Hospital staff need to disinfect isolation rooms without going in. They want a remote-driven disinfection robot with a spray arm and a mop. It sprays walls, beds and equipment, mops the floor it crosses and sprays itself before it leaves. Staff drive it by camera over the mobile network and refill it wearing gloves.

It works on wet tiles in chlorine mist, crosses door strips and parks on ramps. People may stand near it in the corridor, so a blocked arm must yield.

A small hospital-equipment workshop will build it. No moulds or press tools can be made for it, and two fitters assemble it with hand tools.

| Need | Target or limit |
|---|---|
| Volume | 5 a year |
| Length without the arm | 950 mm at most |
| Body width | 600 mm at most |
| Dry mass | 50 kg at most |
| Disinfectant carried | 17 L |
| Spray supply | 6 bar |
| Hose and liquid borne at the spray head | 0.1 kg |
| Highest nozzle position | 1.5 m or more above the floor |
| Sideways nozzle reach, both sides | 1.1 m or more from the centreline |
| Push at the outstretched head before the arm yields | 40 N at most |
| Travel speed | 0.4 m/s or more |
| Ramp, fully loaded | 1:12, driving and parked without power |
| Door strip | 6 mm |
| Mopped width | 200 mm or more |
| Clearance under the raised mop | 40 mm or more |
| Run time | 2 h at a mean 90 W, 12 V |
| Outer surfaces | Daily chlorine spray |
| Emergency stops | ISO 13850, 0.6 to 1.7 m above the floor |

The designer's answer:

## What the room asks of the machine

At its limits the robot weighs 50 + 17 = 67 kg. A 1:12 ramp then pulls with 67 × 9.81 × 0.083 = 55 N, or 1.4 N m at each of two 100 mm drive wheels.

The arm carries almost nothing, so its own weight sizes it. Stretched level, I estimate 11.5 N m at the shoulder. A run takes 90 W × 2 h = 180 Wh.

## Wheels, liquid and arm: where each goes

| Choice | Taken | Rejected, and why |
|---|---|---|
| Front support | Omni wheels, 40 mm wide | A 100 mm castor with 30 mm trail sweeps a circle of 160 mm, and pushes the mop sideways as it swings round on reversing. |
| Spray reach | Two links, 480 and 600 mm | A single 1.1 m boom cannot draw its nozzles in to spray close by. |
| Liquid | Lift-out 17 L can at the front | A built-in tank must be filled in place, with chlorine poured beside the electrics. |
| Elbow drive | Motor near the shoulder, with a screw | A 0.5 kg gearmotor at the elbow adds 0.5 × 9.81 × 0.48 = 2.4 N m at the shoulder. Screw, rail, slider and links add about 1.2. |

The can stands just behind the front axle, and the battery sits low between the drive wheels, 550 mm behind that axle. A frame of 25 mm slot profile carries the heavy units, so the shell mainly has to keep liquid out.

With the arm out sideways and the can empty, about 32 kg of body resists tipping with 32 × 9.81 × 0.21 = 66 N m. The arm's overhang beyond the wheels asks about 5. To the rear it asks about 12 about the drive axle; the body's lever there has to be worked out.

## An arm that holds itself, and yields when struck

Turntable, shoulder and elbow each have a self-locking drive, so none needs a brake. A self-locking drive cannot be pushed back, so each also gets a friction clutch. The potentiometers read the arm behind the clutches, so a slip loses no position.

| Axis | Asks, N m | Rated / peak, N m | Slips at, N m |
|---|---|---|---|
| Drive wheel | 1.4 | 2.5 / 6 | – |
| Turntable, on the ramp | about 1 | 5 / 10 | 12 |
| Shoulder | 11.5 | 16 / 16, by its current limit | 18 |
| Elbow | about 4 | 5 / 9 | 12 |
| Head tilt | 0.25 | 1.5 / 5 | – |
| Mop lift | 0.8 | 2 / 3 | savers yield from 2 |

**Shoulder.** The worm gearmotor gives 7 N m through an 18:56 toothed belt. A current limit of 1.2 times rated would give 7 × 1.2 × 56/18 = 26 N m, and need a clutch of 28. At slip the belt would then pull 28 / 0.0446 = 628 N. I estimate that its engaged teeth bear 650, which is a thin margin, and a stripped belt drops the arm. So the clutch slips at 18 N m, where the belt pulls 18 / 0.0446 = 404 N, and a current limit of 2.2 A holds the motor to 16 N m. The small pulley has its own shaft in two bearings, so the belt does not bend the motor's shaft.

**Elbow.** A Tr8 × 2 screw moves a slider, and two bowed links turn the forearm. Their lever falls to 11.8 mm with the elbow folded to 20°. A knock that slips the clutch there loads the links with 12 / 0.0118 = 1,020 N. Each 14 × 5 mm link, bowed 28 mm, sees 508 × 28 / 163 + 508 / 70 = 95 MPa. The clutch is in the forearm's two ears: 4 faces × 0.35 × 360 N × 24 mm = 12 N m.

**Turntable.** A sealed crossed roller ring carries the arm. A 100-tooth gear and 20-tooth pinion turn it through ±170°.

**Head.** Two waterproof servos tilt a drilled bar with three nozzles.

## Mopping without digging in

Two servos swing a 60 × 232 mm roller from 2 mm of press on the floor to well clear of it. The arms turn on journals in the servo blocks, so bumps go into the frame and the servos see torque only. Sprung savers let the mop ride over obstacles. The robot mops in reverse, so the roller trails. It scrubs against the travel, so its drag lifts it.

## Keeping chlorine outside and feeding it to the nozzles

A collar on the deck stands inside the turntable's skirt and stops liquid at the opening round the turntable's hub. A drain hole in the deck leads through a cup and pipe to below the floor plate. A partition with a sealed edge separates pump and valves from battery and boards.

A diaphragm pump with a 6 bar bypass feeds two valves, one for the head and one for three self-spray nozzles. Three 0.5 mm nozzles take an estimated 0.55 L/min, so 17 L lasts about 30 minutes.

## Leads round a turning arm

There is no slip ring. Ten leads and a hose lie slack on the deck and wrap on the 200 mm skirt. A swing of 340° on a 100 mm radius takes 593 mm of lead. The skirt runs 2 mm above the deck, so no lead slips beneath it. The leads end in one plug on the disc.

## Made five at a time

Without moulds or press tools, shapes come from laser, brake, saw, lathe, mill, gear hobber and powder printer.

| Pieces | Material | Process |
|---|---|---|
| Shell, hatch, can tray | Stainless 304 | Laser-cut, the collar sawn; most bent; shell welded |
| Frame, upper arm, forearm | 6063-T6 | Sawn and drilled |
| Plates, cheeks, ears, links | 6061-T6 | Laser-cut; holes tapped, reamed or milled |
| Fork legs, motor brackets, trays for the electrics | 5052-H32 | Laser-cut; most bent |
| Pulley block, slider, screw plate | 6061-T6 | Milled |
| Wheel axles, pulley shaft, link pins | Stainless 303 | Turned and ground |
| Shoulder and elbow shafts | Stainless 420 | Turned, hardened, ground |
| Servo blocks, mop arms, wrist, yoke arms | PA12 | Printed in nylon powder |
| Nozzle manifold | PVC | Sawn, drilled, tapped |
| Partition; battery bars | PP; acetal | Laser-cut |

Motors, bearings, belt, the turntable's and the shoulder's clutches, pump, valves, can, battery and most electronics are bought. The controller board is our own.

## Stopping and power

A 12.8 V, 20 Ah lithium iron phosphate battery holds 12.8 × 20 = 256 Wh. A run uses 180 / 12 = 15 Ah, and a lead battery of this size would give only about 70% of its 20, or 14, at this current. The battery's protection circuit passes the main fuse's 30 A, and its own charger comes with the robot. Each stop button opens two relays in series. The wheel brakes close without power and hold 0.1 × 30 = 3 N m a wheel. A lever on the rear hatch frees them, so a dead robot can be pushed away.

## Building it and opening it again

1. Build the frame, then add wheels, mop, pump and partition.
2. Fit and wire the trays while the frame is open, then fit battery and turntable drive.
3. Lower the welded shell on and close the hatch.
4. Build the arm on its disc at the bench and set its clutches there.
5. Bolt the disc on, plug it in, then seat the can.

For service the arm leaves with four screws, one plug and one hose. Plugs and fuses face the hatch. A window behind the can opens on the pump.

## Against the brief

| Target | Verdict |
|---|---|
| 5 a year, no moulds or press tools | Met: the processes above need none |
| Two fitters, hand tools | To be shown on the first robot; the clinched standoffs must be pressed in beforehand |
| Driven by camera over the mobile network | To be tested for delay and coverage: three cameras and a 4G router are drawn |
| Refill in gloves | Not shown: the full can weighs 18 kg, and where its wet dip tube goes meanwhile has to be worked out |
| Sprays itself | Open: its three nozzles all point rearward, so the head's path over front, sides and wheels has to be worked out |
| Length 950 mm | Met: 836 mm, from the mop at its furthest to the rear stop button |
| Width 600 mm | Met: 520 mm |
| Dry mass 50 kg | To be weighed: 36 kg is the working figure, and a sum by groups gives 41 |
| 17 L | Met: the can's rated volume |
| 6 bar | Met at the pump; the lift of 1.57 m to the highest nozzle takes 0.15 bar, so the bypass must be set higher by that and the hoses' loss; to be tested at the head |
| 0.1 kg at the head | Met: included in the 11.5 N m, of the shoulder's 16 |
| Nozzle at 1.5 m | Met: 1.72 m |
| Reach 1.1 m | Met: 1.24 m either side |
| Yields by 40 N | Met by calculation for a push across the arm: upward, the worst, the elbow gives at (12 + 4) / 0.6 = 27 N and the shoulder at (18 + 11.5) / 1.08 = 27 N. **Missed** for a push straight along the arm, which has no lever on the clutches. The wrist must slide into the forearm against a spring that gives below 40 N, and open the stop relays as it does, over an eleventh lead for which the cable entry and the arm's plug must make room; its stroke has to be worked out from the stopping distance |
| 0.4 m/s | Met: 95 rpm gives 0.5 m/s, which the controller must cap at 0.4 for the bumpers |
| Ramp 1:12 | Met for torque: 1.4 N m asked, 2.5 driving, 3 braked. Whether the drive wheels carry enough weight to grip wet tiles with 55 N has to be worked out |
| 6 mm strip | To be tested: the forks are rigid, and one omni wheel may briefly carry 22.4 kg, 12% more than a 20 kg type bears, so both are rated for 30, as mast and front bumper will add to the load |
| Mopped width 200 mm | Met: 232 mm |
| Mop clearance 40 mm | Met under the moving parts: about 52 mm, at the motor's cradle. **Missed** at the fixed servo blocks beside it, which stay 39 mm above the floor: the wall round their peg slots must be 1 mm thinner |
| 2 h | Met by calculation: it uses 180 of the battery's 256 Wh, or 70% |
| Daily chlorine | To be tested, above all on the 304 shell, the 303 and 420 shafts and the arm's bare aluminium; what pits must change to 316L or be coated |
| Stop height | **Missed**: the buttons sit at about 0.34 and 0.36 m, as the body is only 0.4 m high; a mast at the front, beside the can, must lift both to 0.6 m or more, as the arm swings from side to side over the rear, and the controller must keep the arm off it; a foot that stands a blow and a sealed housing for the buttons have to be worked out |

Other points stay open:
- There is no bumper. An ultrasonic sensor slows the robot ahead of obstacles in front; in reverse, as when it mops, the driver has only a camera. Pressure-sensitive bumpers at both ends must open the stop relays; 950 − 836 = 114 mm of length is left for them. Braked by 2 × 3 / 0.05 = 120 N, the loaded robot still rolls 67 × 0.4² / (2 × 120) = 45 mm on the level, so the controller must cap it at 0.4 m/s. The brakes' delay and any slide on wet tiles add to those 45 mm. The bumpers' stroke, and the lower caps for reverse and downhill, have to be worked out.
- The elbow clutch limits torque, so 150 mm from the elbow it takes 12 / 0.15 = 80 N to slip it. A flexible cover must keep fingers out of the fold, and the controller must end the fold before 20°, where the forearm already rests on its buffer and would crush the cover. How long before has to be worked out from the folded cover's thickness.
- The shoulder's belt runs open and can draw a finger into its pulleys, so it needs a guard.
- Head and mop may sink without power. A dead robot then drags its mop: the hospital must be asked whether it may, or the mop needs a catch.
- In some poses the head could hit body or floor, so the controller bars them.

To do before release: thin the wall round the servo blocks' peg slots by 1 mm, and design and draw bumpers, mast, sprung wrist, elbow cover and belt guard, which the model that follows doesn't have yet.

design.py (build123d, millimetres) builds the pieces and their assembly, and ends with product, the parts list, where each made piece names the folder of its shop programs. Its other words: bodies: what moves as one, the first standing still; joins: how the copies of a body hold; joints: a tree, each at 0 in the pose drawn; loops: pins that close a linkage; couples: gears, screws, belts and cables; rolls: how it runs on the floor; cables: drawn only; order: each copy with the way it comes from, and how far; show: about six seconds of the product at work; along: threaded on before the wire is fixed; carries: the load of its use; yearly: how many are made in a year; spec: the ratings, loads, sizes and flows of such a product; drives: what moves each axis; tools: tool points with their payload; unit: two parts of one bought reducer or screw. Part 1 of 6:

FILE: design.py
"""Hospital disinfection robot: stainless body, jerrycan, mop roller and a four-axis spray arm."""
from functools import cache
from math import acos, atan2, cos, degrees, dist, pi, radians, sin, sqrt, tan

from build123d import *


UP, DOWN, REAR, FRONT, RIGHT, LEFT = (0, 0, 1), (0, 0, -1), (1, 0, 0), (-1, 0, 0), (0, 1, 0), (0, -1, 0)
SIDES = (-1, 1)  # left, right
CLEAR = {2.5: 2.9, 3: 3.4, 4: 4.5, 5: 5.5, 6: 6.6}  # ISO 273 clearance holes
PITCH = {2.5: 0.45, 3: 0.5, 4: 0.7, 5: 0.8, 6: 1, 8: 1.25}
G_EIGHTH, G_QUARTER = (9.73, 0.907), (13.16, 1.337)  # ISO 228 pipe threads: diameter, pitch
COUNTERSINK = 6.9  # takes the head of an ISO 10642 M3 0.1 below the face
SLIP = 0.02  # comes off a shaft that slides into a bearing or a reamed hub
LEAD_IN = 0.4
PRINT_PLAY = 0.4
BEARING_FIT = 0.006  # k5: goes onto a journal in a ball bearing

# Frame of 25 x 25 slot profile
PROFILE, PROFILE_BORE, END_TAP = 25, 5, 20
HALF = PROFILE / 2
SLOT = [(3.25, HALF), (3.25, 10.5), (7, 10.5), (7, 8.8), (3.2, 5)]
FLOOR_Z, FLOOR_T = 107, 5
FLOOR_FRONT, FLOOR_REAR, FLOOR_HALF = -135, 268, 255
FLOOR_TOP = FLOOR_Z + FLOOR_T
RAIL_Z, RAIL_TOP = FLOOR_TOP + HALF, FLOOR_TOP + PROFILE
RAIL_FRONT, RAIL_L, CROSS_L = -405, 660, 240
RAIL_Y, FRAME_HALF = CROSS_L / 2 + HALF, CROSS_L / 2 + PROFILE
FRONT_RAIL_X, CROSS_RAIL_X = RAIL_FRONT + HALF, RAIL_FRONT + 3 * HALF
POST_L, UPRIGHT_Y = 228, 70
POST_X = (60, RAIL_FRONT + RAIL_L - HALF)
POST_TOP = RAIL_TOP + POST_L
POSTS = [(x, s * RAIL_Y) for s in SIDES for x in POST_X]
UPRIGHTS = [(CROSS_RAIL_X, s * UPRIGHT_Y) for s in SIDES]
FLOOR_SCREWS = [(x, s * RAIL_Y) for s in SIDES for x in (-115, -30)]
AXLE_PLATE_L, AXLE_PLATE_HALF = 80, 175
CORNER, CORNER_T, CORNER_HOLE = 34, 3, 21
CAN_TRAY_X, CAN_TRAY_T = (-300, -143), 2
CAN_TRAY_SCREWS = [(x, s * RAIL_Y) for s in SIDES for x in (-275, -165)]
SENSOR_X, SENSOR_Y, SENSOR_Z, SENSOR_PITCH = -385, 20, 164, 36  # front camera and range sensor
SENSOR_BRACKET, SENSOR_BRACKET_T = (70, 28, 46), 2  # width, foot, leg
SENSOR_SCREWS = [(CROSS_RAIL_X, SENSOR_Y + s * SENSOR_PITCH / 2) for s in SIDES]

# Shell
SHEET, BEND_R = 1.2, 1.5
SHELL_HALF, SHELL_REAR, SHELL_FRONT, REAR_R = 260, 275, -290, 30
CHAMFER_X, CHAMFER_Y = -254, 196
SKIRT_Z, STEP_Z, RISER_Z, DECK_Z = 45, 332, 370, 402
RISER_X, DECK_X = -128, -82
BAY_X, BAY_HALF = -141, 152
BAY_WINDOW, BAY_WINDOW_Z = (280, 160), 235
DECK_HOLE, DECK_HOLE_AT = 40, (155, -148)
COLLAR_D, COLLAR_WALL, COLLAR_H = 88.9, 1.5, 8
GROMMET_HOLE, ENTRY_HOLE, GROMMET_Y = 22, 40, (0, 70, 175)  # the arm's plug passes through the entry's hole
BULKHEAD_HOLE, BULKHEAD_AT = 12.5, (-205, 172)
SHELL_FOOT_T, SHELL_FOOT, SHELL_FOOT_HOLE = 3, (30, 34, 40), 20
SHELL_FEET = [(x, s * (SHELL_HALF - SHEET - SHELL_FOOT_HOLE)) for s in SIDES for x in (-90, 100)]
OPENING_HALF, HATCH_HALF, HATCH_TOP, LINTEL_Z = 210, 229, 385, 361
HATCH_SCREW_Y, HATCH_SCREW_Z, LINTEL_SCREW_Y = 220, (75, 222, 373), (-110, 0, 110)
HATCH_SCREWS = [(s * HATCH_SCREW_Y, z) for s in SIDES for z in HATCH_SCREW_Z] + [(y, HATCH_SCREW_Z[-1]) for y in LINTEL_SCREW_Y]
HATCH_NUT, SEAL_T = (7.1, 4), 4  # the hatch stops on its nuts, with the foam squeezed by 30%
DRIP_EDGE, DRIP_FALL = (400, 392, 10), 20  # top, bend, overhang
HATCH_PARTS = {"Stop button": (-165, 340, 22), "Main switch": (165, 340, 22), "Charge socket": (165, 290, 16),
               "Camera": (0, 315, 16), "Antenna": (-70, 315, 16), "Reset button": (-165, 285, 16), "Brake release": (100, 315, 22)}  # y, z, thread
PANEL_THREAD = {**{name: d for name, (_, _, d) in HATCH_PARTS.items()}, "Range sensor": 22}
PANEL_PLAY = 0.4  # IEC 60947-5-1 panel holes
FRONT_STOP_AT = (-235, 215)  # a second stop button, away from the arm

# Wheels. A fork's own z is the axle, pointing outward; its y points down.
WHEEL_R, AXLE_D, AXLE_FLAT = 50, 12, 5
FORK_T, FORK_R, FORK_GAP, FORK_L, FORK_LEG = 4, 5, 48, 70, 22
FORK_HALF, FORK_UP = FORK_GAP / 2 + FORK_T, FLOOR_Z - WHEEL_R
FORK_HOLES = [(x, z) for z in (-13, 13) for x in (-27, 27)]
DRIVE_X, DRIVE_Y, OMNI_X, OMNI_Y = 185, 210, -365, 220
OMNI_FORK_Y = RAIL_Y - FORK_HOLES[0][1]
HUB_D, HUB_T, HUB_BOSS, HUB_L, HUB_PCD, HUB_SET = 42, 6, 24, 20, 32, 15
DRIVE_HUB_Z, OMNI_HUB_Z = -3, 66
OMNI_W, OMNI_ROLLERS, OMNI_ROLLER_R, OMNI_ROLLER_L, OMNI_TIE_PCD = 40, 8, 9, 18, 54
OMNI_Z = OMNI_Y - OMNI_FORK_Y
DRIVE_AXLE, OMNI_AXLE = (-60, 46), (-46, OMNI_Z + OMNI_W / 2 - 0.5)
WHEEL_MOTOR_Z, COUPLING_Z, COUPLING_L = -84, -77, 30
WHEEL_MOTOR_L, BRAKE_L, BRAKE_EYE = 100, 28, (55, 11, 19)  # the eye's radius, and its span along the axle
MOTOR_BRACKET_W, MOTOR_BRACKET_FOOT, MOTOR_BRACKET_LEG = 76, 42, 28
MOTOR_BRACKET_HOLES = [(x, WHEEL_MOTOR_Z - 24) for x in (-30, 30)]
MOTOR_PCD, MOTOR_PILOT = 35, 25  # face of a 42 mm planetary gearmotor, 4 x M4
FLANGE_BEARING = {12: dict(holes=48, screw=6, ear=7.5, foot=5.5, boss=38, high=11, ball=26, collar=18, total=16.5, set=4),  # KFL001
                  8: dict(holes=37, screw=4, ear=5.5, foot=5, boss=27, high=8.5, ball=20, collar=13, total=12.5, set=3)}  # KFL08

# Inside the shell
BATTERY, TERMINAL, TERMINAL_AT = (77, 181, 167), (12, 10), (26, 74)
HOLD_DOWN_T, HOLD_DOWN_W, HOLD_DOWN_Y, HOLD_DOWN_L = 8, 24, 96, 190
BATTERY_STOP_X = [DRIVE_X + s * (BATTERY[0] / 2 + 1 + HOLD_DOWN_W / 2) for s in SIDES]
PARTITION_T, PARTITION_GAP, PARTITION_GROMMETS = 3, 3, [(s * 200, z) for s in SIDES for z in (285, 320)]
EDGE_SEAL, SEAL_SQUEEZE = (12, 1.2), 0.6  # its depth and its lips; what a sponge seal gives at each face
FLOOR_GROMMET, FLOOR_DRAINS = (103, 70), [(x, s * y) for x, y in ((20, 80), (62, 95)) for s in SIDES]
LANE_X = (116, 126, 136)  # the leads of controller, drivers and fuse box lie between the control tray and the battery
PARTITION_X, CONTROL_TRAY_X = POST_X[0] - HALF, POST_X[0] + HALF
PARTITION_SCREW_Z, TRAY_SCREW_Z = (172, 340), (160, 275)
TRAY_T, TRAY_BOTTOM, STANDOFF_L = 3, 145, 10
POWER_TRAY_X, POWER_TRAY_Y, POWER_TRAY_TOP = 170, 216, 312
CUP_D, CUP_BORE, DRAIN_H, DRAIN_EAR_T, DRAIN_EARS = 58, 48, 23, 4, [(s * 36, 15) for s in SIDES]  # about the deck's hole
DRAIN_D, DRAIN_OFFSET, DRAIN_SOCKET, DRAIN_L, DRAIN_GRIP = 12, -10, 15, 330, 10.5  # the last is its grommet's free bore
DRAIN_AT = (DECK_HOLE_AT[0], DECK_HOLE_AT[1] + DRAIN_OFFSET)
DRAIN_SCREWS = [(DECK_HOLE_AT[0] + x, DECK_HOLE_AT[1] + y) for x, y in DRAIN_EARS]
BOARD, BOARD_T, BOARD_R, BOARD_HOLES, BOARD_AT = (140, 100), 1.6, 3, [(x, y) for x in (-65, 0, 65) for y in (-45, 45)], (-45, 200)
BOARD_PLUGS = {  # keyed JST plugs
    **{name: (x, 43) for name, x in (("shoulder pot", -54), ("shoulder limit 1", -43), ("shoulder limit 2", -33), ("elbow limit", -23), ("elbow pot", -12),
                                     ("turntable pot", 12), ("turntable limit 1", 23), ("turntable limit 2", 33), ("stop button 1", 43.5), ("stop button 2", 55))},
    **{name: (-62, y) for name, y in (("servo 3", 31), ("servo 4", 17), ("servo 1", 3), ("servo 2", -11), ("servo rail", -27))},
    **{name: (x, -42) for name, x in (("pump", -51), ("drive rail", -39), ("valve 1", -28), ("valve 2", -19), ("brake 1", -10),
                                      ("control rail", 12), ("computer", 34), ("encoder 1", 51))},
    **{name: (x, -15) for name, x in (("relay 1", -24), ("brake 2", -10), ("reset", 0))}, "relay 2": (-24, -7),
    **{name: (x, -22) for name, x in (("brake release", 24), ("range sensor", 34))},
    **{name: (62, y) for name, y in (("driver 1", 29), ("driver 2", 9.5), ("driver 3", -10), ("encoder 2", -28))}}
COMPUTER_HOLES, COMPUTER_AT = (58, 49), (-178, 225)
DRIVER_HOLES, DRIVERS_AT = (78, 55), [(73, 184), (73, 252), (-73, 288)]
BOXES = {"Servo converter": ((45, 44, 20), (95, -188)), "Router": ((70, 100, 26), (84, 0)),  # size; place on the floor
         "Fuse box": ((50, 76, 32), (182, 258)), "Stop relay": ((30, 30, 40), (167, 175), (199, 175))}  # and on the power tray
BOX_FLANGE, BOX_SPACER = 4, 5
PUMP_AT, PUMP_HOLES, PUMP_AXIS, PUMP_HEAD = (-55, 20), (82, 58), 40, 62
VALVES_AT, VALVE_HOLES, VALVE_FOOT, VALVE_AXIS = [(-60, -180), (-60, 180)], 36, 6, 14

# J1: turntable
J1_X, YAW = 165, -20
RING_D, RING_SPLIT, RING_BORE, RING_H, RING_OUTER_PCD, RING_INNER_PCD = 120, 86, 55, 15, 105, 65  # RU85
ARM_PLATE_T, ARM_PLATE_HOLE, RING_RECESS, RING_PILOT = 10, 90, 2, RING_D + 0.04
RING_Z = POST_TOP + ARM_PLATE_T - RING_RECESS
DISC_D, DISC_T, DISC_Z, DISC_BORE = 200, 8, 412, 30
DISC_TOP = DISC_Z + DISC_T
SKIRT_W, SKIRT_H, SKIRT_SCREW_ANGLE = 14, 8, 67.5
TURN_HUB_D, SPIGOT = 78, 4
DISC_SCREW_ANGLES, GEAR_SCREW_ANGLES = (-90, -45, 45, 90), (-135, 0, 135, 180)  # the disc's stand clear of the shoulder drive
PLUG_BRACKET, PLUG_BRACKET_T, PLUG_BRACKET_AT, PLUG_LEAN = (38, 44, 80), 3, (-52, 74), 25  # width, foot, leg
PLUG_BRACKET_HOLES, ARM_SOCKET_AT, ARM_UNION_AT = [(30, s * 11) for s in SIDES], 32, 68
ARM_SOCKET_D, ARM_SOCKET_BACK, ARM_SOCKET_NOSE, ARM_PLUG_END = 28, 38, 16, 58
MODULE, GEAR_TEETH, PINION_TEETH, BACKLASH = 1.5, 100, 20, 0.12
GEAR_Z, GEAR_W, PINION_W, PINION_BORE = 349, 12, 14, 16
LIMITER_HUB, LIMITER_THREAD, LIMITER_HOLE = (24, 11), (14, 9), 30
PINION_X = J1_X - MODULE * (GEAR_TEETH + PINION_TEETH) / 2
DRIVE_PLATE_T, DRIVE_SPACER_L, DRIVE_PLATE = 4, 30, (52, 250, 80)
DRIVE_PLATE_TOP = POST_TOP - DRIVE_SPACER_L
DRIVE_PLATE_Z = DRIVE_PLATE_TOP - DRIVE_PLATE_T
DRIVE_SPACERS = [(J1_X + x, y) for x in (-55, 55) for y in (-70, 70)]
POT_GROMMET = (J1_X, -36)  # its lead goes down inside the stop pin's circle
J1_STOP_R, J1_SENSOR_ANGLE, SENSOR_GAP = 62, 12, 1
STOP_D, J1_STOP_L, J2_STOP_L, BUFFER_PIN, BUFFER = 8, 24, 55, (6, 20), (10, 10)
WORM_HOLES, WORM_SHAFT, WORM_END = [(x, y) for x in (-14, 36) for y in (-16, 16)], 10, 44
WORM_CASE = [(-20, -22, 8), (WORM_END, -22, 3), (WORM_END, 22, 3), (-20, 22, 8)]
POT_HOLES, POT_SHAFT, POT_FLAT, POT_EAR, POT_SET = 40, 6, 2.5, 2.5, 10.5

# J2: shoulder. On the turntable x points along the arm.
SHOULDER, ARM_ANGLE = (42, 520), 49
CHEEK_Y, CHEEK_T, CHEEK_SCREWS = 42, 10, (-52, -24, 32, 60)
TOE_H, TOE_R = 10, 12  # the right cheek's toe, round its first foot screw
J2_MOTOR, BELT_TAKE_UP = (-36.5, 476), 4
BELT_W, BELT_BACK, PULLEY_TEETH, PULLEY_Y, PULLEY_W = 25, 1.7, (18, 56), 55, 30
BLOCK_T, BLOCK_LIP, BLOCK_LIP_D, PULLEY_BEARING, JACK_X, JACK_HOLE = 28, 1.8, 25, (17, 30, 7), 27, 11  # 6903
PULLEY_BEARING_Z = (BLOCK_LIP, BLOCK_T - PULLEY_BEARING[2] - 0.2)
SMALL_PULLEY_Z, WORM_STUB, SOCKET_KEYWAY = BLOCK_T + PULLEY_Y - CHEEK_Y, 16, 6.4  # from the motor's face; DIN 6885
KEEPER_R, KEEPER_ANGLE, KEEPER_D, KEEPER_L = 53, 30, 12, 48
J2_STOP_R, J2_OVER = 42, 14.3
SHOULDER_SHAFT, KEY_Y, CROSS_PIN = (-97, 50, 65), -83, (5, 50)
PULLEY_WEB, PULLEY_POCKET, PULLEY_BORE, HUB_KEYWAY = (11, 19), 66, 26, 7.8  # the large pulley, from its inner face
LINING_D, SLIP_HUB_Z, SLIP_THREAD, SLIP_NUT = 58, 2, (24, 42), (68, 48)  # its torque limiter; diameters and ends
KEYWAY_RELIEF = (5, 17.5)
LEAD_CLAMP, LEAD_CLAMP_BORE, LEAD_CLAMP_REACH = (-20, 505), 14, 16
KEY, MOTOR_KEY = (4, 25, 2.5), (3, 14, 1.8)  # DIN 6885 A: width, length, depth in the shaft
ROOT_T, ROOT_R, ROOT_PCD, ROOT_END, ROOT_BOLTS = 5, 30, 40, 135, (50, 85, 120)

# Upper arm and J3. Along the arm, x runs from the shoulder and z points up.
ARM_START, ARM_END, ARM_MITRE = 32, 392, 60
ELBOW, ELBOW_ANGLE = (480, 12), 49
SCREW_H, SCREW_D, SCREW_LEAD, SCREW_SPAN = 56, 8, 2, (104, 345)
SCREW_PLATE_X, SCREW_PLATE_T, SCREW_PLATE_W, SCREW_FOOT = 80, 12, 44, (130, 32)
SCREW_PLATE_BOLTS = [(x, 22) for x in (87, 123)]
MOTOR_PLATE_T, MOTOR_PLATE_HOLES, SCREW_MOTOR_PCD, SCREW_MOTOR_PILOT = 6, (31, 31), 28, 20
SCREW_BEARING, SCREW_LIP_D, SCREW_CLIP = (12, 28, 8), 23, (9, 1.1, 18.5)  # 6001, DIN 6799 9
SLEEVE_SPAN, SLEEVE_D, SLEEVE_BORE, SLEEVE_PIN, SLEEVE_PIN_X, SOCKET_END = (76.5, 116), 16, 6, 2.5, 111, 89
GUIDE_X, GUIDE_L, GUIDE_PITCH, GUIDE_H, CARRIAGE = 185, 200, 25, 8, (45.4, 27, 13)  # MGN12H
GUIDE_HOLES = [GUIDE_X + GUIDE_PITCH * (k + 0.5) for k in range(8)]
CARRIAGE_HOLES = [(x, y) for x in (-10, 10) for y in (-10, 10)]
SLIDER_Z = HALF + CARRIAGE[2]
SLIDER_BASE, SLIDER_POST, SLIDER_TOP, LUG_W, LUG_X, LINK_PIN = 7, (-30, -18), 76, 16, 23, (31, 30)
LINK_L, LINK_T, LINK_W, LINK_RISE, PIN_D, PIN_PLAY = 165, 5, 14, 28, 6, 0.04
CRANK_R, CRANK_LAG, CLIP_GROOVE = 60, 12, (5, 0.8)
FORK_SPACER_T, ELBOW_PLATE_T, ELBOW_PLATE_R, ELBOW_BOLTS = 10, 5, 32, (342, 360, 378)
ELBOW_NOSE, ARM_TIE = (382, 3, 7), 180
ELBOW_SENSOR, ELBOW_SENSOR_GAP, FOLD_BUFFER = (433, 7), 0.6, (352, 360, 5.5)
ELBOW_PLATE_Y = HALF + FORK_SPACER_T
ELBOW_FACE = ELBOW_PLATE_Y + ELBOW_PLATE_T
ELBOW_SHAFT_D, ELBOW_SHAFT, POT_SPACER_L = 8, (-41, 40, 53), 13

# Forearm and head. x runs from the elbow to the head.
FOREARM_L, FOREARM_SPAN, FOREARM_WALL, FOREARM_TIE = 600, (-14, 565), 1.5, 210
EAR_T, EAR_TIP, EAR_TIP_HOLE, EAR_TAIL, PLUG_W, PLUG_END = 3, (-82, -3), 7, 42, 21.7, 36
EAR_SCREW, EAR_SLIP, EAR_LINING, EAR_SPRING = 24, 30, (16, 1), (12, 4.2, 0.6, 0.83)  # the spring as fitted, 1 high when free
KEY_HOLE, KEY_HOLE_ANGLE = 5, 50  # at this angle of the elbow a hexagon key reaches the ears' screws through the elbow plates
EAR_Y = HALF + EAR_LINING[1]
EAR_FACE = EAR_Y + EAR_T
CAMERA_AT, CAMERA_WALL, CAMERA_FOOT_T, CAMERA_SCREWS, CAMERA_PILOT = (204, 38), 4, 5, (-22, -10), 2.7  # along the forearm, and off its back
WRIST_BOLT = 550
HEAD_SERVO_Y, YOKE_T, YOKE_DROP, NOZZLE_Y = 80, 5, 54, (-66, 0, 66)
MANIFOLD, MANIFOLD_BORE, PORT_DEPTH, PORT_DRILLED = 20, 7.2, 6.4, 11
SERVO_HOLES, SERVO_SEAT, SERVO_FLANGE, SERVO_WALL, HORN_H, HORN_PCD = [(x, y) for x in (-14.5, 34.5) for y in (-5, 5)], 12, 2.5, 8, 6, 14

# Mop
MOP_PIVOT, ROLLER_AT, ROLLER_D, ROLLER_SPAN = (-420, 68), (-490, 36), 60, (-122, 110)
MOP_SERVO_Y, MOP_ARM_T, MOP_FOOT_T, MOP_SCREW_Y = (-169, 103), 8, 13, (66, 98)
MOP_RANGE = [-7, 36]  # from the sleeve pressed 2 mm onto the floor to 53 mm above it
SAVER_D, SAVER_H, SPLINE_H = 20, 14, 5
MOP_BUSH, MOP_BOSS_R, MOP_ARM_Z, MOP_PLAY = (28, 25, 14.5, 35, 1.5), 19, 17, 0.2  # the arm's face, from the servo's top
MOP_PEG_R, MOP_PEG_W, MOP_PEG_L, MOP_PEG = 25, 7, 9, (205, 225)  # it meets the ends of its slot 1 degree past the range
MOP_ARM_Y = [y + s * MOP_ARM_Z for s, y in zip(SIDES, MOP_SERVO_Y)]
MOP_MOTOR_L, MOP_MOTOR_D, MOP_MOTOR_LEADS = 78, 37, [(-12, s * 5) for s in SIDES]
MOP_MOTOR_Y, MOP_WALL, CRADLE = -152, 6, (-212, -126, 26, 24)
CORE_D, CORE_WALL, PLUG_L, PLUG_FLANGE, GLUE_GAP = 32, 1.5, 20, 3, 0.3
CORE_RIBS, CORE_RIB = 8, 1.5
DOG, DOG_PLAY, DOG_GRIP, DOG_ROOM, DOG_Y = 17, 0.2, 5, 11, MOP_MOTOR_Y + MOP_WALL + 2  # across flats
ROLLER_BUSH, ROLLER_KNOB = (8, 6, 10, 12, 1), (20, 6)

# Can and self-spray tubes
CAN_X, CAN, CAN_WALL, CAN_R = -245, (200, 284), 2, 45
CAN_Z = RAIL_TOP + CAN_TRAY_T
CAN_ROWS = [(272, 200, 284, 45), (300, 191, 279, 48), (322, 166, 270, 50), (339, 124, 268, 48), (347, 74, 264, 34)]  # z, depth, width, corner
NECK_Y, NECK_D, NECK_TOP, CAP_D, CAP_H = -100, 50, 374, 60, 27
TUBE_D, SOCKET = 6, 14
TIE_Z, RIGHT_TIE_Z, RAIL_TIE_X, TIE_OFFSET = 275, 178, -315, 8
MOTOR_TIE_X, ELBOW_TIE_Z = 68, -45  # along the shoulder's and the elbow's motor
FEED_AT = (CROSS_RAIL_X - HALF - TUBE_D / 2, TIE_OFFSET - UPRIGHT_Y)


def frame(origin, z=UP, x=None):
    return Plane(origin, x_dir=x, z_dir=z).location


def facing(way, points, x=None):
    return [frame(p, way, x) for p in points]


def upright(y):
    """For a plate that stands along x: its sketch's y is up, and it grows from y toward -y."""
    return frame((0, y, 0), LEFT, REAR)


def polar(r, angle, centre=(0, 0)):
    return centre[0] + r * cos(radians(angle)), centre[1] + r * sin(radians(angle))


def ring(pcd, count, start=0, centre=(0, 0)):
    return [polar(pcd / 2, start + 360 * k / count, centre) for k in range(count)]


def grid(pitch, centre=(0, 0)):
    return [(centre[0] + i * pitch[0] / 2, centre[1] + j * pitch[1] / 2) for i in SIDES for j in SIDES]


def level(points, z):
    return [(x, y, z) for x, y in points]


def aside(points, y):
    return [(x, y, z) for x, z in points]


def spot(place, *point):
    return tuple((place * Pos(*point)).position)


def way(place, direction):
    return tuple(Vector(spot(place, *direction)) - place.position)


def rounded(corners):
    """A polygon; a third number rounds that corner."""
    with BuildSketch() as sketch:
        Polygon(*[c[:2] for c in corners], align=None)
        for c in corners:
            if len(c) > 2:
                fillet(sketch.vertices().sort_by_distance((*c[:2], 0))[0], c[2])
    return sketch.sketch


def lobes(circles):
    """The outline that a string takes round circles (x, y, r), counter-clockwise. r = 0 is a corner, r < 0 a hollow."""
    ways = [degrees(atan2(b[1] - a[1], b[0] - a[0]) - acos((a[2] - b[2]) / dist(a[:2], b[:2]))) for a, b in zip(circles, circles[1:] + circles[:1])]
    with BuildSketch() as sketch:
        with BuildLine():
            for k, (x, y, r) in enumerate(circles):
                after = circles[(k + 1) % len(circles)]
                turn = (ways[k] - ways[k - 1]) % 360 - 360 * (r < 0)
                if r:
                    ThreePointArc(*[polar(r, ways[k - 1] + turn * f, (x, y)) for f in (0, 0.5, 1)])
                Line(polar(r, ways[k], (x, y)), polar(after[2], ways[k], after))
        make_face()
    return sketch.sketch


def faces_of_strip(path, t, radii):
    """Both faces of a bent sheet that lies to the left of path, as corners with their radii."""
    heading = [degrees(atan2(b[1] - a[1], b[0] - a[0])) for a, b in zip(path, path[1:])]
    near, far = [path[0]], [polar(t, heading[0] + 90, path[0])]
    for p, a, b, r in zip(path[1:], heading, heading[1:], radii):
        turn = (b - a + 180) % 360 - 180
        near.append((*p, r + t * (turn > 0)))
        far.append((*polar(t / cos(radians(turn / 2)), a + turn / 2 + 90, p), r + t * (turn < 0)))
    return near + [path[-1]], far + [polar(t, heading[-1] + 90, path[-1])]


def strip(path, t, radii):
    near, far = faces_of_strip(path, t, radii)
    return rounded(near + far[::-1])


def arc_slot(r, angles, width, centre=(0, 0)):
    start, end = angles
    with BuildSketch() as sketch:
        SlotArc(Edge.make_three_point_arc(*[polar(r, a, centre) for a in (start, (start + end) / 2, end)]), width)
    return sketch.sketch


def rod(d, length, points=((0, 0, 0),), along=UP, mode=Mode.ADD):
    with Locations(*facing(along, points)):
        Cylinder(d / 2, length, align=(Align.CENTER, Align.CENTER, Align.MIN), mode=mode)


def drill(d, depth, points=((0, 0, 0),), along=UP):
    rod(d, depth, points, along, Mode.SUBTRACT)


def tap(d, depth, points, along):
    """A blind thread, drilled three pitches deeper."""
    drill(d, depth, points, along)
    drill(round(d - PITCH[d], 1), depth + 3 * PITCH[d], points, along)


def seat(d, depth, points=((0, 0, 0),), along=UP):
    """A bore that fits, with a lead-in at its mouth."""
    drill(d, depth, points, along)
    with Locations(*facing(along, points)):
        Cone(d / 2 + LEAD_IN, d / 2, LEAD_IN, align=(Align.CENTER, Align.CENTER, Align.MIN), mode=Mode.SUBTRACT)


def block(xs, ys, zs, mode=Mode.ADD):
    with Locations((min(xs), min(ys), min(zs))):
        Box(*[abs(b - a) for a, b in (xs, ys, zs)], align=Align.MIN, mode=mode)


def turned(outline, mode=Mode.ADD):
    """Revolves (radius, z) corners about z."""
    revolve(Plane.XZ * rounded(outline), Axis.Z, mode=mode)


def stepped(steps, start, edge=0.5):
    """The half outline of a turned piece from (diameter, end) steps, both ends chamfered."""
    corners, z = [(0, start), (steps[0][0] / 2 - edge, start)], start + edge
    for d, end in steps:
        corners, z = corners + [(d / 2, z), (d / 2, end)], end
    return corners[:-1] + [(d / 2, z - edge), (d / 2 - edge, z), (0, z)]


def tight(d):
    """The reamed hole that grips a dowel in aluminium."""
    return round(0.996 * d, 2)


def keyseat(size, d, z):
    with BuildSketch(Plane.XZ.offset(size[2] - d / 2), mode=Mode.PRIVATE) as seat_sketch:
        with Locations((0, z)):
            SlotOverall(size[1], size[0], rotation=90)
    extrude(seat_sketch.sketch, -size[2], mode=Mode.SUBTRACT)


def flat(height, zs):
    block((-10, 10), (height, height + 5), zs, Mode.SUBTRACT)


def gear_outline(teeth):
    """20 degree involute teeth, the first on +x."""
    pitch = MODULE * teeth / 2
    base, root, tip = pitch * cos(radians(20)), pitch - 1.25 * MODULE, pitch + MODULE
    involute = lambda r: tan(acos(base / r)) - acos(base / r)
    half = lambda r: degrees((pi * MODULE / 2 - BACKLASH) / (2 * pitch) + involute(pitch) - involute(max(r, base)))
    radii = (max(root, base), pitch, tip)
    with BuildLine() as tooth:
        for s in SIDES:
            ThreePointArc(*[polar(r, s * half(r)) for r in radii])
            if root < base:
                Line(polar(root, s * half(base)), polar(base, s * half(base)))
        RadiusArc(polar(tip, -half(tip)), polar(tip, half(tip)), -tip)
        RadiusArc(polar(root, half(root)), polar(root, 360 / teeth - half(root)), -root)
    face = Face(Wire([edge.rotate(Axis.Z, 360 * k / teeth) for k in range(teeth) for edge in tooth.edges()]))
    return face if face.normal_at().Z > 0 else -face


TURNTABLE = Pos(J1_X, 0, 0) * Rot(0, 0, YAW)
PIVOT = TURNTABLE * Pos(SHOULDER[0], 0, SHOULDER[1])
UPPER = PIVOT * Rot(0, -ARM_ANGLE, 0)
ELBOW_AXIS = UPPER * Pos(ELBOW[0], 0, ELBOW[1])
FORE = ELBOW_AXIS * Rot(0, 180 - ELBOW_ANGLE, 0)
WRIST = FORE * Pos(FOREARM_L, 0, 0)
SPRAY_BAR = WRIST * Pos(YOKE_DROP, 0, 0)
CRANK_PIN = polar(CRANK_R, 180 - CRANK_LAG)
LINK_END = polar(CRANK_R, ELBOW_ANGLE - CRANK_LAG, ELBOW)
LINK_START = (LINK_END[0] - sqrt(LINK_L ** 2 - (LINK_END[1] - LINK_PIN[1]) ** 2), LINK_PIN[1])
SLIDER = UPPER * Pos(LINK_START[0] - LINK_PIN[0], 0, 0)
LINK = UPPER * Pos(LINK_START[0], 0, LINK_START[1]) * Rot(0, -degrees(atan2(LINK_END[1] - LINK_START[1], LINK_END[0] - LINK_START[0])), 0)
SCREW_AXIS = UPPER * frame((0, 0, SCREW_H), REAR, RIGHT)
DRIVE_FORKS = [frame((DRIVE_X, s * DRIVE_Y, WHEEL_R), (0, s, 0), (s, 0, 0)) for s in SIDES]
OMNI_FORKS = [frame((OMNI_X, s * OMNI_FORK_Y, WHEEL_R), (0, s, 0), (s, 0, 0)) for s in SIDES]
SLOPE = frame(((DECK_X + RISER_X) / 2, 0, (DECK_Z + RISER_Z) / 2), (RISER_Z - DECK_Z, 0, DECK_X - RISER_X), RIGHT)
J1_SENSORS = [polar(J1_STOP_R, s * J1_SENSOR_ANGLE, (J1_X, 0)) for s in SIDES]
J1_MOTOR = frame((PINION_X, 0, DRIVE_PLATE_Z), UP, RIGHT)
J2_FACE = frame((J2_MOTOR[0], BLOCK_T - CHEEK_Y, J2_MOTOR[1]), LEFT, FRONT)
JACK_PIN = (J2_MOTOR[0] - JACK_X, J2_MOTOR[1])
J2_RANGE = (0, 100)
J2_SENSORS = [polar(J2_STOP_R, 180 + a, SHOULDER) for a in J2_RANGE]
J2_BUFFERS = [polar(J2_STOP_R, 180 + a + s * J2_OVER, SHOULDER) for a, s in zip(J2_RANGE, SIDES)]
KEEPER = polar(KEEPER_R, KEEPER_ANGLE, SHOULDER)
MOP_SERVOS = [frame((MOP_PIVOT[0], y, MOP_PIVOT[1]), (0, s, 0), FRONT) for s, y in zip(SIDES, MOP_SERVO_Y)]
HEAD_SERVOS = [frame((0, s * HEAD_SERVO_Y, 0), (0, s, 0), DOWN) for s in SIDES]
MOP_MOTOR = frame((ROLLER_AT[0], MOP_MOTOR_Y, ROLLER_AT[1]), RIGHT, FRONT)
YOKE_Y = HEAD_SERVO_Y + HORN_H
MANIFOLD_END = YOKE_Y - PRINT_PLAY
SKIRT_SCREWS = ring(DISC_D - SKIRT_W, 4, SKIRT_SCREW_ANGLE)
BATTERY_HOLES = [(x, s * HOLD_DOWN_Y) for x in (*BATTERY_STOP_X, DRIVE_X) for s in SIDES]
VALVE_SCREWS = [p for at in VALVES_AT for p in ring(VALVE_HOLES, 2, 90, at)]
ENTRY_LANES = [(*p, d) for p, d in zip(ring(20, 9) + [(0, 0)], (3, 3, 3, 3, 3, 4, 4, 4, 6, 7))]  # a hole for each lead of the arm
DISC_SCREWS, GEAR_SCREWS = ([polar(RING_INNER_PCD / 2, a) for a in angles] for angles in (DISC_SCREW_ANGLES, GEAR_SCREW_ANGLES))
PLUG_BRACKET_SCREWS = [(PLUG_BRACKET_AT[0] + x, PLUG_BRACKET_AT[1] + y) for x, y in PLUG_BRACKET_HOLES]
PLUG_LEG = Rot(0, -90 - PLUG_LEAN, 0)  # x runs up the bracket's leg, z out of its front


def box_holes(name):
    size, *places = BOXES[name]
    return [(x, y + s * (size[1] / 2 + 6)) for x, y in places for s in SIDES]


def floor_holes(forks, holes):
    return [spot(f, x, 0, z)[:2] for f in forks for x, z in holes]


# ---------------------------------------------------------------- frame

def profile_outline():
    side = [(HALF - 1, HALF), *SLOT, *[(-x, y) for x, y in SLOT[::-1]], (1 - HALF, HALF)]
    return [p for c, s in ((1, 0), (0, 1), (-1, 0), (0, -1)) for p in [(x * c - y * s, x * s + y * c) for x, y in side]]


def profile(start, end, tapped=False):
    extrude(Plane.YZ.offset(start) * rounded(profile_outline()), end - start)
    drill(PROFILE_BORE, end - start, [(start, 0, 0)], REAR)
    if tapped:
        drill(6, END_TAP, [(start, 0, 0)], REAR)
        drill(6, END_TAP, [(end, 0, 0)], FRONT)


@cache
def make_side_rail():
    with BuildPart() as part:
        profile(RAIL_FRONT, RAIL_FRONT + RAIL_L)
        drill(CLEAR[6], PROFILE, [(x, -HALF, 0) for x in (FRONT_RAIL_X, CROSS_RAIL_X)], RIGHT)
        drill(CLEAR[6], PROFILE, [(x, 0, -HALF) for x in POST_X])
    return part.part


@cache
def make_front_rail():
    with BuildPart() as part:
        profile(-CROSS_L / 2, CROSS_L / 2, tapped=True)
    return part.part


@cache
def make_cross_rail():
    """Under the uprights, and on top of them."""
    with BuildPart() as part:
        add(make_front_rail())
        drill(CLEAR[6], PROFILE, [(s * UPRIGHT_Y, 0, -HALF) for s in SIDES])
    return part.part


@cache
def make_post():
    with BuildPart() as part:
        profile(0, POST_L, tapped=True)
    return part.part


@cache
def make_floor_plate():
    with BuildPart() as part:
        extrude(rounded([(FLOOR_FRONT, -FLOOR_HALF, 10), (FLOOR_REAR, -FLOOR_HALF, REAR_R), (FLOOR_REAR, FLOOR_HALF, REAR_R), (FLOOR_FRONT, FLOOR_HALF, 10)]), FLOOR_T)
        drill(CLEAR[6], FLOOR_T, level(POSTS, 0))
        drill(CLEAR[5], FLOOR_T, level(FLOOR_SCREWS + floor_holes(DRIVE_FORKS, FORK_HOLES + MOTOR_BRACKET_HOLES), 0))
        drill(CLEAR[6], FLOOR_T, level(SHELL_FEET, 0))  # wide, for the welded shell's scatter
        drill(5, FLOOR_T, level(BATTERY_HOLES, 0))
        drill(CLEAR[4], FLOOR_T, level(VALVE_SCREWS, 0))  # from below, so that a valve comes out with the shell on
        drill(4, FLOOR_T, level(grid(PUMP_HOLES, PUMP_AT) + box_holes("Router") + box_holes("Servo converter"), 0))
        drill(GROMMET_HOLE, FLOOR_T, level([FLOOR_GROMMET, DRAIN_AT], 0))  # wheel motor leads, drain pipe
        drill(12, FLOOR_T, level(FLOOR_DRAINS, 0))  # on both sides of the partition
    return part.part


@cache
def make_axle_plate():
    with BuildPart() as part:
        with BuildSketch():
            with Locations((RAIL_FRONT + AXLE_PLATE_L / 2, 0)):
                RectangleRounded(AXLE_PLATE_L, 2 * AXLE_PLATE_HALF, 6)
        extrude(amount=FLOOR_T)
        drill(CLEAR[6], FLOOR_T, level(UPRIGHTS, 0))
        drill(CLEAR[5], FLOOR_T, level(floor_holes(OMNI_FORKS, FORK_HOLES) + [(FRONT_RAIL_X, s * y) for s in SIDES for y in MOP_SCREW_Y], 0))
    return part.part


@cache
def make_can_tray():
    with BuildPart() as part:
        with BuildSketch():
            with Locations((sum(CAN_TRAY_X) / 2, 0)):
                RectangleRounded(CAN_TRAY_X[1] - CAN_TRAY_X[0], 2 * FRAME_HALF, 6)
                with GridLocations(0, 70, 1, 3):
                    Circle(10, mode=Mode.SUBTRACT)  # drains
        extrude(amount=CAN_TRAY_T)
        drill(CLEAR[5], CAN_TRAY_T, level(CAN_TRAY_SCREWS, 0))
    return part.part


@cache
def make_sensor_bracket():
    """Between the uprights; from it the front camera and the range sensor look out over the mop. x = 0 is its front."""
    width, foot, leg = SENSOR_BRACKET
    with BuildPart() as part:
        extrude(Plane.XZ * strip([(0, leg), (0, 0), (foot, 0)], SENSOR_BRACKET_T, [3]), width / 2, both=True)
        fillet(part.edges().filter_by(Axis.X).group_by(Axis.Z)[-1], 12)
        for s, name in zip(SIDES, ("Camera", "Range sensor")):
            drill(PANEL_THREAD[name] + PANEL_PLAY, SENSOR_BRACKET_T, [(0, s * SENSOR_PITCH / 2, SENSOR_Z - RAIL_TOP)], REAR)
        drill(CLEAR[5], SENSOR_BRACKET_T, [(x - SENSOR_X, y - SENSOR_Y, 0) for x, y in SENSOR_SCREWS])
    return part.part


# ---------------------------------------------------------------- shell

DECK_PATH = [(SHELL_REAR, DECK_Z), (DECK_X, DECK_Z), (RISER_X, RISER_Z), (RISER_X, STEP_Z), (SHELL_FRONT, STEP_Z)]
SIDE_PATH = [(SHELL_REAR, OPENING_HALF), (SHELL_REAR, SHELL_HALF), (CHAMFER_X, SHELL_HALF), (SHELL_FRONT, CHAMFER_Y), (SHELL_FRONT, BAY_HALF)]
SIDE_RADII = (REAR_R - SHEET, BEND_R, BEND_R)


@cache
def make_deck():
    half = faces_of_strip(SIDE_PATH, SHEET, SIDE_RADII)[0][1:] + [(BAY_X, BAY_HALF, BEND_R)]
    with BuildPart() as part:
        extrude(Plane.XZ * strip(DECK_PATH, SHEET, [BEND_R] * 3), SHELL_HALF, both=True)
        extrude(rounded(half + [(x, -y, *r) for x, y, *r in half[::-1]]), DECK_Z + 1, mode=Mode.INTERSECT)
        drill(COLLAR_D - 5, SHEET, [(J1_X, 0, DECK_Z)], DOWN)
        drill(DECK_HOLE, SHEET, [(*DECK_HOLE_AT, DECK_Z)], DOWN)
        drill(BULKHEAD_HOLE, SHEET, [(*BULKHEAD_AT, STEP_Z)], DOWN)
        drill(HATCH_PARTS["Stop button"][2] + PANEL_PLAY, SHEET, [(*FRONT_STOP_AT, STEP_Z)], DOWN)
        for y, d in zip(GROMMET_Y, (ENTRY_HOLE, GROMMET_HOLE, GROMMET_HOLE)):
            drill(d, SHEET, [spot(SLOPE, y, 0, 0)], way(SLOPE, DOWN))
    return part.part


@cache
def make_right_side():
    under_deck = faces_of_strip(DECK_PATH, SHEET, [BEND_R] * 3)[1]
    with BuildPart() as part:
        extrude(strip(SIDE_PATH, SHEET, SIDE_RADII), DECK_Z)
        extrude(Plane.XZ * rounded(under_deck + [(SHELL_FRONT, SKIRT_Z), (SHELL_REAR, SKIRT_Z)]), -SHELL_HALF - 1, mode=Mode.INTERSECT)
        drill(HATCH_NUT[0], SHEET, [(SHELL_REAR, HATCH_SCREW_Y, z) for z in HATCH_SCREW_Z], FRONT)  # self-clinching standoffs M4
    return part.part


@cache
def make_left_side():
    with BuildPart() as part:
        add(mirror(make_right_side(), Plane.XZ, mode=Mode.PRIVATE))
    return part.part


@cache
def make_can_bay():
    mouth = SHELL_FRONT + SHEET
    with BuildPart() as part:
        section = strip([(mouth, BAY_HALF), (BAY_X, BAY_HALF), (BAY_X, -BAY_HALF), (mouth, -BAY_HALF)], SHEET, [BEND_R] * 2)
        extrude(Plane.XY.offset(CAN_Z + 1) * section, STEP_Z - SHEET - CAN_Z - 1)
        with BuildSketch(Plane.YZ.offset(BAY_X)):  # with the can out, the way to the pump and the valves
            with Locations((0, BAY_WINDOW_Z)):
                RectangleRounded(*BAY_WINDOW, 20)
        extrude(amount=SHEET, mode=Mode.SUBTRACT)
    return part.part


@cache
def make_lintel():
    """Carries the deck's edge over the opening, and the top of the hatch."""
    with BuildPart() as part:
        block((-OPENING_HALF, OPENING_HALF), (LINTEL_Z, DECK_Z - SHEET), (-SHEET, 0))
        drill(HATCH_NUT[0], SHEET, [(y, HATCH_SCREW_Z[-1], 0) for y in LINTEL_SCREW_Y], DOWN)
    return part.part


@cache
def make_drip_edge():
    """Leads what runs off the deck out over the hatch."""
    top, bend, reach = DRIP_EDGE
    with BuildPart() as part:
        section = strip([(SHELL_REAR, top), (SHELL_REAR, bend), polar(reach, -DRIP_FALL, (SHELL_REAR, bend))], SHEET, [BEND_R])
        extrude(Plane.XZ * section, HATCH_HALF, both=True)
    return part.part


@cache
def make_splash_collar():
    with BuildPart() as part:
        rod(COLLAR_D, COLLAR_H)
        drill(COLLAR_D - 2 * COLLAR_WALL, COLLAR_H)
    return part.part


@cache
def make_shell_foot():
    width, foot, leg = SHELL_FOOT
    with BuildPart() as part:
        extrude(Plane.YZ * strip([(SHELL_FOOT_HOLE - foot, 0), (SHELL_FOOT_HOLE, 0), (SHELL_FOOT_HOLE, leg)], SHELL_FOOT_T, [4]), width / 2, both=True)
        drill(CLEAR[5], SHELL_FOOT_T)
    return part.part


def hatch_outline():
    return rounded([(-HATCH_HALF, SKIRT_Z, 6), (HATCH_HALF, SKIRT_Z, 6), (HATCH_HALF, HATCH_TOP, 6), (-HATCH_HALF, HATCH_TOP, 6)])


@cache
def make_hatch():
    """It has no vents: the bay breathes through the gap round the floor plate."""
    with BuildPart() as part:
        extrude(hatch_outline(), SHEET)
        drill(CLEAR[5], SHEET, level(HATCH_SCREWS, 0))
        for y, z, d in HATCH_PARTS.values():
            drill(d + PANEL_PLAY, SHEET, [(y, z, 0)])
    return part.part


@cache
def make_hatch_seal():
    """Closed-cell EPDM foam, stuck to the hatch along its sides and top."""
    with BuildPart() as part:
        extrude(hatch_outline(), SEAL_T)
        block((-OPENING_HALF - 1, OPENING_HALF + 1), (0, LINTEL_Z + 1), (0, SEAL_T), Mode.SUBTRACT)
        drill(8, SEAL_T, level(HATCH_SCREWS, 0))
    return part.part


# ---------------------------------------------------------------- wheels

@cache
def make_fork_leg():
    """Two make a fork. z = 0 is the face for the bearing."""
    with BuildPart() as part:
        extrude(Plane.YZ * strip([(FORK_LEG, 0), (-FORK_UP, 0), (-FORK_UP, 1 - FORK_HALF)], FORK_T, [FORK_R]), FORK_L / 2, both=True)
        fillet(part.edges().filter_by(Axis.Z).group_by(Axis.Y)[-1], 10)
        drill(AXLE_D + 4, FORK_T, along=DOWN)
        drill(CLEAR[6], FORK_T, level(ring(FLANGE_BEARING[AXLE_D]["holes"], 2), 0), DOWN)
        drill(CLEAR[5], FORK_T, [(x, -FORK_UP, z - FORK_HALF) for x, z in FORK_HOLES[2:]], RIGHT)
    return part.part


@cache
def make_motor_bracket():
    face = WHEEL_MOTOR_Z + FORK_T
    path = [(MOTOR_BRACKET_LEG, face), (-FORK_UP, face), (-FORK_UP, face - MOTOR_BRACKET_FOOT)]
    with BuildPart() as part:
        extrude(Plane.YZ * strip(path, FORK_T, [FORK_R]), MOTOR_BRACKET_W / 2, both=True)
        fillet(part.edges().filter_by(Axis.Z).group_by(Axis.Y)[-1], 20)
        drill(MOTOR_PILOT + 0.4, FORK_T, [(0, 0, WHEEL_MOTOR_Z)])
        drill(CLEAR[4], FORK_T, level(ring(MOTOR_PCD, 4, 45), WHEEL_MOTOR_Z))
        drill(CLEAR[6], FORK_T, aside(MOTOR_BRACKET_HOLES, -FORK_UP), RIGHT)  # wide, to line up the coupling
    return part.part


@cache
def make_wheel_hub():
    with BuildPart() as part:
        turned(stepped([(HUB_BOSS, -HUB_T), (HUB_D, 0)], -HUB_L))
        seat(AXLE_D, HUB_L, along=DOWN)
        seat(AXLE_D, HUB_L, [(0, 0, -HUB_L)])
        drill(4, HUB_T, level(ring(HUB_PCD, 3, 30), 0), DOWN)
        drill(5, HUB_BOSS / 2, [(0, HUB_BOSS / 2, -HUB_SET)], LEFT)
    return part.part


@cache
def make_drive_axle():
    start, end = DRIVE_AXLE
    with BuildPart() as part:
        turned(stepped([(AXLE_D - SLIP, end)], start))
        for z in (DRIVE_HUB_Z - HUB_SET, COUPLING_Z + COUPLING_L - 6):
            flat(AXLE_FLAT, (z - 5, z + 5))
    return part.part


@cache
def make_omni_axle():
    start, end = OMNI_AXLE
    with BuildPart() as part:
        turned(stepped([(AXLE_D - SLIP, end)], start))
        flat(AXLE_FLAT, (OMNI_HUB_Z - HUB_SET - 5, OMNI_HUB_Z - HUB_SET + 5))
        tap(8, 17, [(0, 0, end)], DOWN)
    return part.part


# ---------------------------------------------------------------- inside the shell

@cache
def make_battery_bar():
    """Of acetal, which can't short the terminals. One holds the battery down; two more on the floor stop it fore and aft."""
    with BuildPart() as part:
        extrude(lobes([(0, s * HOLD_DOWN_Y, HOLD_DOWN_W / 2) for s in SIDES]), HOLD_DOWN_T)
        drill(CLEAR[5], HOLD_DOWN_T, [(0, s * HOLD_DOWN_Y, 0) for s in SIDES])
    return part.part

def bay_outline(inset):
    """The section of the shell over the floor plate and round the rails, drawn in by so much."""
    side, low, high = SHELL_HALF - SHEET - inset, FLOOR_TOP + inset, DECK_Z - SHEET - inset
    inner, outer, top = RAIL_Y - HALF - inset, FRAME_HALF + inset, RAIL_TOP + inset
    half = [(inner, low), (inner, top), (outer, top), (outer, low), (side, low), (side, high)]
    return rounded(half + [(-y, z) for y, z in half[::-1]])


@cache
def make_partition():
    with BuildPart() as part:
        extrude(bay_outline(PARTITION_GAP), PARTITION_T, dir=UP)
        drill(CLEAR[6], PARTITION_T, [(s * RAIL_Y, z, 0) for s in SIDES for z in PARTITION_SCREW_Z])  # wide, as PP grows with heat
        drill(GROMMET_HOLE, PARTITION_T, level(PARTITION_GROMMETS, 0))
    return part.part


@cache
def make_control_tray():
    """Across the front posts, so that every plug and terminal faces the hatch; its top steps down under the turntable's motor."""
    side, wing, step = FRAME_HALF + 2, -212, -28
    posts = [(BOARD_AT[0] + x, BOARD_AT[1] + y) for x, y in BOARD_HOLES] + grid(COMPUTER_HOLES[::-1], COMPUTER_AT) + [p for at in DRIVERS_AT for p in grid(DRIVER_HOLES, at)]
    corners = [(wing, TRAY_BOTTOM), (side, TRAY_BOTTOM), (side, 288), (step, 288), (step, 325), (-side, 325), (-side, 264), (wing, 264)]
    with BuildPart() as part:
        extrude(rounded([(*corner, 5) for corner in corners]), TRAY_T)
        drill(CLEAR[5], TRAY_T, [(s * RAIL_Y, z, 0) for s in SIDES for z in TRAY_SCREW_Z])
        drill(4.2, TRAY_T, level(posts, 0))  # self-clinching standoffs
    return part.part


@cache
def make_power_tray():
    """An angle on the right rear post, which holds the fuses and the relays just inside the hatch."""
    with BuildPart() as part:
        section = strip([(POWER_TRAY_X, POWER_TRAY_Y), (POWER_TRAY_X, FRAME_HALF), (POST_X[1] + HALF, FRAME_HALF)], TRAY_T, [4])
        extrude(Plane.XY.offset(TRAY_BOTTOM) * section, POWER_TRAY_TOP - TRAY_BOTTOM, dir=UP)
        drill(CLEAR[5], TRAY_T, [(POST_X[1], FRAME_HALF, z) for z in TRAY_SCREW_Z], RIGHT)
        drill(4, TRAY_T, [(POWER_TRAY_X, y, z) for y, z in box_holes("Fuse box") + box_holes("Stop relay")], REAR)
    return part.part


@cache
def make_drain_cup():
    """Under the deck's open hole. What runs in goes down the pipe, through the floor plate and out below the wheel motors' axis."""
    outlet = (0, DRAIN_OFFSET)
    with BuildPart() as part:
        rod(CUP_D, DRAIN_H)
        extrude(lobes([(*p, 6) for p in DRAIN_EARS]), DRAIN_EAR_T)
        rod(DRAIN_D + 6, DRAIN_SOCKET, [(*outlet, 0)], DOWN)
        for z, centre, d in ((3, outlet, DRAIN_D - 2), (14, (0, 0), CUP_BORE)):
            with BuildSketch(Plane.XY.offset(z)), Locations(centre):
                Circle(d / 2)
        loft(mode=Mode.SUBTRACT)
        drill(CUP_BORE, DRAIN_H, [(0, 0, 14)])
        drill(DRAIN_D - 2, 3, [(*outlet, 0)])
        drill(DRAIN_D + GLUE_GAP, DRAIN_SOCKET, [(*outlet, 0)], DOWN)
        drill(CLEAR[4], DRAIN_EAR_T, level(DRAIN_EARS, 0))
    return part.part


@cache
def make_controller_board():
    with BuildPart() as part:
        with BuildSketch():
            RectangleRounded(*BOARD, BOARD_R)
        extrude(amount=BOARD_T)
        drill(3.2, BOARD_T, level(BOARD_HOLES, 0))
    return part.part


# ---------------------------------------------------------------- J1

@cache
def make_arm_plate():
    rear, front = POST_X[1] + HALF, POST_X[0] - HALF
    with BuildPart() as part:
        with BuildSketch():
            with Locations(((rear + front) / 2, 0)):
                RectangleRounded(rear - front, 2 * FRAME_HALF, 8)
                with GridLocations(0, 208, 1, 2):
                    RectangleRounded(130, 36, 12, mode=Mode.SUBTRACT)
        extrude(amount=ARM_PLATE_T)
        drill(ARM_PLATE_HOLE, ARM_PLATE_T, [(J1_X, 0, 0)])
        drill(LIMITER_HOLE, ARM_PLATE_T, [(PINION_X, 0, 0)])
        seat(RING_PILOT, RING_RECESS, [(J1_X, 0, ARM_PLATE_T)], DOWN)  # pilot of the RU85 ring
        drill(5, ARM_PLATE_T, level(ring(RING_OUTER_PCD, 8, 22.5, (J1_X, 0)) + DRIVE_SPACERS, 0))
        drill(CLEAR[6], ARM_PLATE_T, level(POSTS, 0))
        drill(4, ARM_PLATE_T, level(DRAIN_SCREWS, 0))
    return part.part


@cache
def make_drive_plate():
    front, rear, half = DRIVE_PLATE
    with BuildPart() as part:
        extrude(rounded([(front, -half, 8), (rear, -half, 8), (rear, half, 8), (front, half, 8)]), DRIVE_PLATE_T)
        drill(CLEAR[5], DRIVE_PLATE_T, level(DRIVE_SPACERS, 0))
        drill(WORM_SHAFT + 4, DRIVE_PLATE_T, [(PINION_X, 0, 0), (J1_X, 0, 0)])
        drill(CLEAR[4], DRIVE_PLATE_T, level([spot(J1_MOTOR, x, y, 0)[:2] for x, y in WORM_HOLES], 0))
        drill(3, DRIVE_PLATE_T, level(ring(POT_HOLES, 2, 0, (J1_X, 0)), 0))
        seat(tight(BUFFER_PIN[0]), DRIVE_PLATE_T, [(J1_X + J1_STOP_R, 0, DRIVE_PLATE_T)], DOWN)
        drill(8, DRIVE_PLATE_T, level(J1_SENSORS, 0))  # M8 x 1
        drill(GROMMET_HOLE, DRIVE_PLATE_T, [(*POT_GROMMET, 0)])
    return part.part


def sleeve(d, bore, length):
    with BuildPart() as part:
        turned(stepped([(d, length)], 0, 0.3))
        drill(bore, length)
    return part.part


@cache
def make_drive_spacer():
    return sleeve(12, CLEAR[5], DRIVE_SPACER_L)
